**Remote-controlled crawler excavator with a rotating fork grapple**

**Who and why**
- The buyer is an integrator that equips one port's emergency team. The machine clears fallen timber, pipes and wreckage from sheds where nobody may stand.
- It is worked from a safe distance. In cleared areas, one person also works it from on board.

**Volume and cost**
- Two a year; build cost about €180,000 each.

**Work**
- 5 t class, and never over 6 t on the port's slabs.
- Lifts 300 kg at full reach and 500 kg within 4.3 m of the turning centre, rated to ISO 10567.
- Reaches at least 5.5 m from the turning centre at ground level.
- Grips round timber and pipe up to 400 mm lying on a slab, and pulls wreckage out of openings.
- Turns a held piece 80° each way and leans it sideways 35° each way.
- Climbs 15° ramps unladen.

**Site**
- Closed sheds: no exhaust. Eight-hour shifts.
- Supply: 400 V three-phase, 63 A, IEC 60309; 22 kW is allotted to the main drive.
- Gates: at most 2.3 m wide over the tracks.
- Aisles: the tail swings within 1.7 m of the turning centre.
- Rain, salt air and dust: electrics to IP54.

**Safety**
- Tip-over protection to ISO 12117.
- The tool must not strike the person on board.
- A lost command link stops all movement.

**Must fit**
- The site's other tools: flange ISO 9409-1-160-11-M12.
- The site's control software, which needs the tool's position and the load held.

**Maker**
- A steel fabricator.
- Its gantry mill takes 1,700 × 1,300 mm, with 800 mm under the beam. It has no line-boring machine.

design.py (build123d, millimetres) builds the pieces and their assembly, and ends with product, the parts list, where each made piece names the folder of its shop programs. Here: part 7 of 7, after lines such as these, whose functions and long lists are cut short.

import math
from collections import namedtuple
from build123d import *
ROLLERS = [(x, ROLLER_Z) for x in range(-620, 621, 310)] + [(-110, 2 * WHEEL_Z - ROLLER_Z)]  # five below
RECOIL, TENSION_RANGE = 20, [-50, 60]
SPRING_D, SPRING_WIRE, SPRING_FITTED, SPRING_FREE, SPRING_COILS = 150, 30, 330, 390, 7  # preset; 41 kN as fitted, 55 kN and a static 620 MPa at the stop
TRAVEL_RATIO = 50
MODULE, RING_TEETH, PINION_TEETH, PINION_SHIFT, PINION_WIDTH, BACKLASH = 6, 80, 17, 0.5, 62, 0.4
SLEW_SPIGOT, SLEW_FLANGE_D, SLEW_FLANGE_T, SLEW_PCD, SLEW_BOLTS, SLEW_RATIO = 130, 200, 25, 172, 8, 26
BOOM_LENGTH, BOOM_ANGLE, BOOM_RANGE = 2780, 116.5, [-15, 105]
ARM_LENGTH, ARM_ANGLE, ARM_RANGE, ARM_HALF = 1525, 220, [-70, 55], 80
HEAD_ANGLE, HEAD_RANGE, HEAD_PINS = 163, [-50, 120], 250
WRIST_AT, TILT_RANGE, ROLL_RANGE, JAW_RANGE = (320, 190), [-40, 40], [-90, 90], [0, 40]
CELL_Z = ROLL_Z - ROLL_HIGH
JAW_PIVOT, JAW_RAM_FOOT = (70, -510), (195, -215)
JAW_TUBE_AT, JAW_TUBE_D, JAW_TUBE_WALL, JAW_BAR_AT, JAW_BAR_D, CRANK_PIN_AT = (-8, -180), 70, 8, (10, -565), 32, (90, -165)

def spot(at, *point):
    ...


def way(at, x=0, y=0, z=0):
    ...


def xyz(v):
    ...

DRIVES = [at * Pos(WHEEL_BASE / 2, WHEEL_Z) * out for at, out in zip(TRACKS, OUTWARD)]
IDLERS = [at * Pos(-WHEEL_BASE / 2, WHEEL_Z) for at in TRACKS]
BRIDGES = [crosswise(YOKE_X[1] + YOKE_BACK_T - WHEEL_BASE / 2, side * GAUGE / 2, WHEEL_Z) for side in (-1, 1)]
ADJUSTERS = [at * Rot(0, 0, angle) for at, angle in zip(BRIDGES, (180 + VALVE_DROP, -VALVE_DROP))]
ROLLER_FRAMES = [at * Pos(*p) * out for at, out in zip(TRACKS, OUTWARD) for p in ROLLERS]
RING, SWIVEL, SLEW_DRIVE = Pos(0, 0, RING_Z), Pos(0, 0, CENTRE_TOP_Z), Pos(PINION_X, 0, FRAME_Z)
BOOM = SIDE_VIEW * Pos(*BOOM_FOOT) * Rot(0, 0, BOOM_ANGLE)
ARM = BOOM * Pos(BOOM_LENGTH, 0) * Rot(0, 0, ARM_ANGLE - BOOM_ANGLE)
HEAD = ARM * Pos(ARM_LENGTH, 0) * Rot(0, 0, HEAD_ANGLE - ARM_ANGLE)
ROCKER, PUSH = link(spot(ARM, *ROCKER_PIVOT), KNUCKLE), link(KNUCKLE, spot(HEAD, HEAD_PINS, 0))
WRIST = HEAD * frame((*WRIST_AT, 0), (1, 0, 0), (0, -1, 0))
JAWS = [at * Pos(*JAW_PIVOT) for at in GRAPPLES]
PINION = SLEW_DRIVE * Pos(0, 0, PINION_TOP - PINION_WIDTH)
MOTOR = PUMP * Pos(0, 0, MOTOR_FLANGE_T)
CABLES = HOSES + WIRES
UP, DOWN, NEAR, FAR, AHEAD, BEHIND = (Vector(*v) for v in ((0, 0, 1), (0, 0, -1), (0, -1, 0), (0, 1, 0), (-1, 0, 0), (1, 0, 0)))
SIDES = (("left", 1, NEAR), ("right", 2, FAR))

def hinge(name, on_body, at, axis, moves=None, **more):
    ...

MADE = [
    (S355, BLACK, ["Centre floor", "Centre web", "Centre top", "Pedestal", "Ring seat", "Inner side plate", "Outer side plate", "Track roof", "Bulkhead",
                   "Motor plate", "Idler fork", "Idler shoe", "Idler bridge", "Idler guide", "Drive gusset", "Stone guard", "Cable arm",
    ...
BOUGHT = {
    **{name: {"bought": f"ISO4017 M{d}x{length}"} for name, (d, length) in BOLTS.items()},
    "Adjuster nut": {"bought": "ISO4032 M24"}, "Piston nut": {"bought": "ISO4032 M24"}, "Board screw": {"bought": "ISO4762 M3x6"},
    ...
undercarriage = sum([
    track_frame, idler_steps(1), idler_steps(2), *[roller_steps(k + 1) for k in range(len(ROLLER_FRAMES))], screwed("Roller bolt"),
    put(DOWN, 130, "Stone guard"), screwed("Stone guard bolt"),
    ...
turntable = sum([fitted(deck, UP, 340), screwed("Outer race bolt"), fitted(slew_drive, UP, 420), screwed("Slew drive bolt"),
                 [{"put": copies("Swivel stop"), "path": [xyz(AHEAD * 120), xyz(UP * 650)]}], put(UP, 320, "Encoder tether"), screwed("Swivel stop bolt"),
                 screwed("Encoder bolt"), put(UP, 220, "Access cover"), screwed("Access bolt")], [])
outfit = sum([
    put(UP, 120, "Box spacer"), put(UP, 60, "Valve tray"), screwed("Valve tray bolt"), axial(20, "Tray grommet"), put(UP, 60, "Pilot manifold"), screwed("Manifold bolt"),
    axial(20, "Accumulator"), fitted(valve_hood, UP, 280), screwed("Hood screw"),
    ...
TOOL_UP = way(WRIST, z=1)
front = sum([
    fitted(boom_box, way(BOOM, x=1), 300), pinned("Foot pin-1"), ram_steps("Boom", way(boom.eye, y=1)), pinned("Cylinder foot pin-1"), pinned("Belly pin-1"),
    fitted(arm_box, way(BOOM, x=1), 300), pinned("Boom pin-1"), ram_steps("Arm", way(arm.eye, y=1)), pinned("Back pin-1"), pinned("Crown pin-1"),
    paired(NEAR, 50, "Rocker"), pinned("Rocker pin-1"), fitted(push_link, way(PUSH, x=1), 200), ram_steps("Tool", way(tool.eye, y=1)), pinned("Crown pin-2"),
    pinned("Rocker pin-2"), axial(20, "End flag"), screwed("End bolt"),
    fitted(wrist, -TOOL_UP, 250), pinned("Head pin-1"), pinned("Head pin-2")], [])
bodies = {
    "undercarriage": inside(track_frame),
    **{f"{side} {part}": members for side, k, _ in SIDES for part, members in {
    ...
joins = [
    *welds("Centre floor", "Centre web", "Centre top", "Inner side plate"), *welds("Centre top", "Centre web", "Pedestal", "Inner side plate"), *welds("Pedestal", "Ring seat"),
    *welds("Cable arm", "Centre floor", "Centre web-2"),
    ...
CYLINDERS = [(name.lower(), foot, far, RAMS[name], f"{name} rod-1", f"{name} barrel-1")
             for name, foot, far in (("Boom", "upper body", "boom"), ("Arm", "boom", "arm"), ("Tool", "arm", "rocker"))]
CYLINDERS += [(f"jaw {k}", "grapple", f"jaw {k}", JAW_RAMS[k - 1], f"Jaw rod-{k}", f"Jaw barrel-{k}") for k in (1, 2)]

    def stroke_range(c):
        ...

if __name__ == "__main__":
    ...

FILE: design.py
    joints = [
        *[joint for side, k, _ in SIDES for joint in [
            hinge(f"{side} track", "undercarriage", DRIVES[k - 1], NEAR, f"{side} sprocket"), hinge(f"{side} travel rotor", "undercarriage", DRIVES[k - 1], NEAR),
            {**hinge(f"{side} tension", "undercarriage", ADJUSTERS[k - 1], BEHIND, f"{side} adjuster", range=TENSION_RANGE), "type": "slide",
             "holds_by": [f"Track adjuster-{k}", f"Adjuster piston-{k}"]},
            {**hinge(f"{side} recoil", f"{side} adjuster", IDLERS[k - 1], BEHIND, range=[0, RECOIL]), "type": "slide"},
            hinge(f"{side} idler", f"{side} recoil", IDLERS[k - 1], NEAR)]],
        *[hinge(f"roller {k}", "undercarriage", at, NEAR) for k, at in enumerate(ROLLER_FRAMES, 1)],
        # It slews all round: oil and current pass through the swivel, and the trailing cable stays with the undercarriage
        hinge("slew", "undercarriage", RING, UP, "upper body"), hinge("slew pinion", "upper body", PINION, UP), hinge("slew rotor", "upper body", SLEW_DRIVE * Pos(0, 0, 250), UP),
        hinge("pump shaft", "upper body", MOTOR, UP),
        hinge("boom", "upper body", BOOM, NEAR, range=BOOM_RANGE), hinge("arm", "boom", ARM, NEAR, range=ARM_RANGE), hinge("pitch", "arm", HEAD, NEAR, "head", range=HEAD_RANGE),
        hinge("rocker", "arm", ROCKER, NEAR), hinge("push link", "rocker", PUSH, NEAR),
        hinge("tilt", "head", WRIST, way(WRIST, x=1), "yoke", range=TILT_RANGE), hinge("roll", "yoke", WRIST * Pos(0, 0, CELL_Z + 60), TOOL_UP, "grapple", range=ROLL_RANGE),
        *[hinge(f"jaw {k}", "grapple", at, way(at, z=1), range=JAW_RANGE) for k, at in enumerate(JAWS, 1)],
        *[joint for name, foot, _, c, _, _ in CYLINDERS for joint in [
            hinge(f"{name} barrel", foot, c.foot, way(c.foot, z=1)),
            {**hinge(f"{name} rod", f"{name} barrel", c.eye, way(c.eye, x=1), range=stroke_range(c)), "type": "slide"}]]]

    def drive(joint, fixed, moving, rated, peak, speed):
        return {"joint": joint, "by": [fixed, moving], "rated": rated, "peak": peak, "speed": speed, "brake": True}

    product = {
        "name": "Remote-controlled crawler excavator with a rotating fork grapple",
        "yearly": 2,
        "pieces": {**{name: {"folder": name.lower().replace(" ", "_").replace("-", "_"), "material": material, "finish": finish} for material, finish, names in MADE for name in names}, **BOUGHT},
        "bodies": bodies,
        "joins": joins,
        "joints": joints,
        "stops": [*[{"joint": f"{side} recoil", "at": at, "between": [f"Idler bridge-{k}", f"{name}-{k}"]} for side, k, _ in SIDES
                    for at, name in ((0, "Adjuster nut"), (RECOIL, "Track adjuster"))],
                  *[{"joint": f"{side} tension", "at": at, "between": [f"Track adjuster-{k}", f"Adjuster piston-{k}"]} for side, k, _ in SIDES for at in TENSION_RANGE],
                  *[{"joint": f"{name} rod", "at": at, "between": [rod, barrel]} for name, _, _, c, rod, barrel in CYLINDERS for at in stroke_range(c)]],
        "loops": [{"between": ["push link", "head"], "at": xyz(spot(HEAD, HEAD_PINS, 0)), "axis": xyz(NEAR)},
                  *[{"between": [f"{name} rod", far], "at": xyz(c.eye.position), "axis": xyz(way(c.eye, z=1))} for name, _, far, c, _, _ in CYLINDERS]],
        "couples": [*[couple for side, k, _ in SIDES for couple in [
                        {"follows": f"{side} travel rotor", "drive": f"{side} track", "ratio": -TRAVEL_RATIO, "between": [f"Travel rotor-{k}", f"Travel drum-{k}"], "unit": True},
                        {"follows": f"{side} idler", "drive": f"{side} track", "between": [f"Idler disc-{k}", f"Sprocket-{k}"], "belt": f"Track-{k}"}]],
                    *[{"follows": f"roller {n}", "drive": f"{side} track", "between": [f"Roller-{n}", f"Sprocket-{k}"], "belt": f"Track-{k}"}
                      for side, k, _ in SIDES for n in range((k - 1) * len(ROLLERS) + 1, k * len(ROLLERS) + 1)],
                    {"follows": "slew pinion", "drive": "slew", "ratio": -RING_TEETH / PINION_TEETH, "between": ["Slew pinion-1", "Inner race-1"]},
                    {"follows": "slew rotor", "drive": "slew pinion", "ratio": SLEW_RATIO, "between": ["Slew rotor-1", "Slew shaft-1"], "unit": True}],
        "springs": [{"copy": f"Recoil spring-{k}", "from": [f"{side} recoil", xyz(BRIDGES[k - 1].position)],
                     "to": [f"{side} adjuster", xyz(spot(BRIDGES[k - 1], 0, 0, SPRING_FITTED))]} for side, k, _ in SIDES],

        # Rated at 210 bar, peak at the reliefs' 245 bar; holding valves brake the cylinders and rotary actuators. The pump gives one axis its full speed.
        # A cylinder's torque changes along its stroke. In kN m at 210 bar, from one end over its best to the other: boom lifting 37, 75, 39;
        # arm lifting 26, 38, 12; pitch lifting 13, 18, 6; jaws closing 4.2 to 6.8. One working figure stands for each
        # The tool cylinder's full bore is relieved at 180 bar: it curls with 24.5 kN m at most, which the wrist bears, and with 8.2 at its stroke's end
        "drives": [*[drive(f"{side} track", f"Travel motor-{k}", f"Travel rotor-{k}", 4100, 4800, 165) for side, k, _ in SIDES],
                   drive("slew", "Slew housing-1", "Slew rotor-1", 11000, 12800, 54),
                   drive("boom", "Boom barrel-1", "Boom rod-1", 55000, 64000, 30),
                   drive("arm", "Arm barrel-1", "Arm rod-1", 33000, 38500, 40),
                   drive("pitch", "Tool barrel-1", "Tool rod-1", 18000, 21000, 50),
                   drive("tilt", "Tilt housing-1", "Tilt shaft-1", 4000, 4600, 20),
                   drive("roll", "Roll housing-1", "Roll shaft-1", 1500, 1750, 30),
                   *[drive(f"jaw {k}", f"Jaw barrel-{k}", f"Jaw rod-{k}", 4000, 4600, 14) for k in (1, 2)]],
        # Rated load: 300 kg at full reach, and 500 kg within 4.3 m of the slewing axis. That is under three quarters of what tips it over the side (ISO 10567)
        "tools": [{"on": "Grapple top-1", "at": xyz(spot(WRIST, 0, 0, JAW_PIVOT[1] + JAW_BAR_AT[1])), "payload_kg": 300}],
        # 400 V, 63 A, from a site board with breaker and residual-current trip: inlet on the undercarriage, slip ring, isolator, starter, pump motor (41 A),
        # and the 24 V supply. The starter stays open if a phase is lost or two are swapped. Oil at 20 bar over the highest load, up to 210 bar; pilot oil at 35 bar.
        # 24 V, 40 A, through the fuse block: computer and gyro (2 A), cooler fan (5 A), and the safety controller, which feeds the radio, the levers and its
        # sensors, and switches the three driver boards (4 A each), the lock valve (0.8 A), the starter's two coils, the beacon and the horn (0.4 A together).
        # The fan runs only with the starter closed and the oil warm. The battery backs the rest for 10 minutes (0.5 of its 12 Ah), and the isolator cuts it off.
        # With the pump stopped, battery and accumulator still work the spools and the lowering valves, and boom and arm sink by their weight.
        # Board 1: the pilot solenoids of boom, arm and pitch.
        # Board 2: the pilot solenoids of slew and both tracks, and the jaw, main and pilot pressures. The motors' spring brakes are freed by their own oil.
        # Board 3: the wrist's solenoids for tilt, roll and jaws. The sensor inputs of boards 1 and 3 are spare. Each board's lamp is read with the lid off.
        # Every command, from the levers, the radio or the computer, passes the safety controller, which alone runs the boards on RS-485.
        # It reads both channels of the three stroke gauges and of the tilt and roll sensors itself, each calibrated at its stroke's ends, and the slew encoder.
        # Interference cut-out: from these it works out where the grapple is, slows each move within 600 of the cage, the deck and all that stands on it, the boom
        # and its cylinder, the tracks, the centre frame or the cable arm with the supply's plug, and stops it at 300.
        # Channels that differ by 0.1 mA (70 at the tines), or an axis that moves unbidden, drop the starter, the lock valve and the boards' 24 V.
        # Overload cut-out: the load cell, on CAN, sounds the horn at the load that is rated for the reach, and bars lifting and reaching out at a tenth more.
        # The key on the radio gives command to the seat or to the remote console. The levers are live only with the seat switch and their triggers closed.
        # The beacon flashes under remote or computer command; the horn sounds before the pump starts, while the tracks run, and at a button on lever and console.
        # Either stop button, the remote console's stop, a lost radio link or the watchdog drops the starter, the lock valve and the boards' 24 V.
        "cables": CABLES,
        "order": undercarriage + turntable + front + outfit,
        "show": [{"move": {"left track": 180, "right track": 180, "jaw 1": 40, "jaw 2": 40, "arm": -15, "roll": 90}, "seconds": 1.4},
                 {"move": {"boom": 24, "arm": -8, "pitch": 2}, "seconds": 1.2},
                 {"move": {"jaw 1": 4, "jaw 2": 4}, "seconds": 0.7},
                 {"move": {"boom": 0, "arm": -30, "pitch": 45, "slew": -60, "tilt": 20, "roll": 0}, "seconds": 1.6},
                 {"move": {"boom": 18, "arm": 0, "pitch": 0, "tilt": 0}, "seconds": 1},
                 {"move": {"jaw 1": 40, "jaw 2": 40}, "seconds": 0.6}],
        "carries": [{"on": ["Jaw bar-1", "Jaw bar-2"], "newtons": 5000}, {"on": ["Seat-1"], "newtons": 1000}],
        "spec": {"grams": 5000000, "volts": 400, "watts": 22000}}
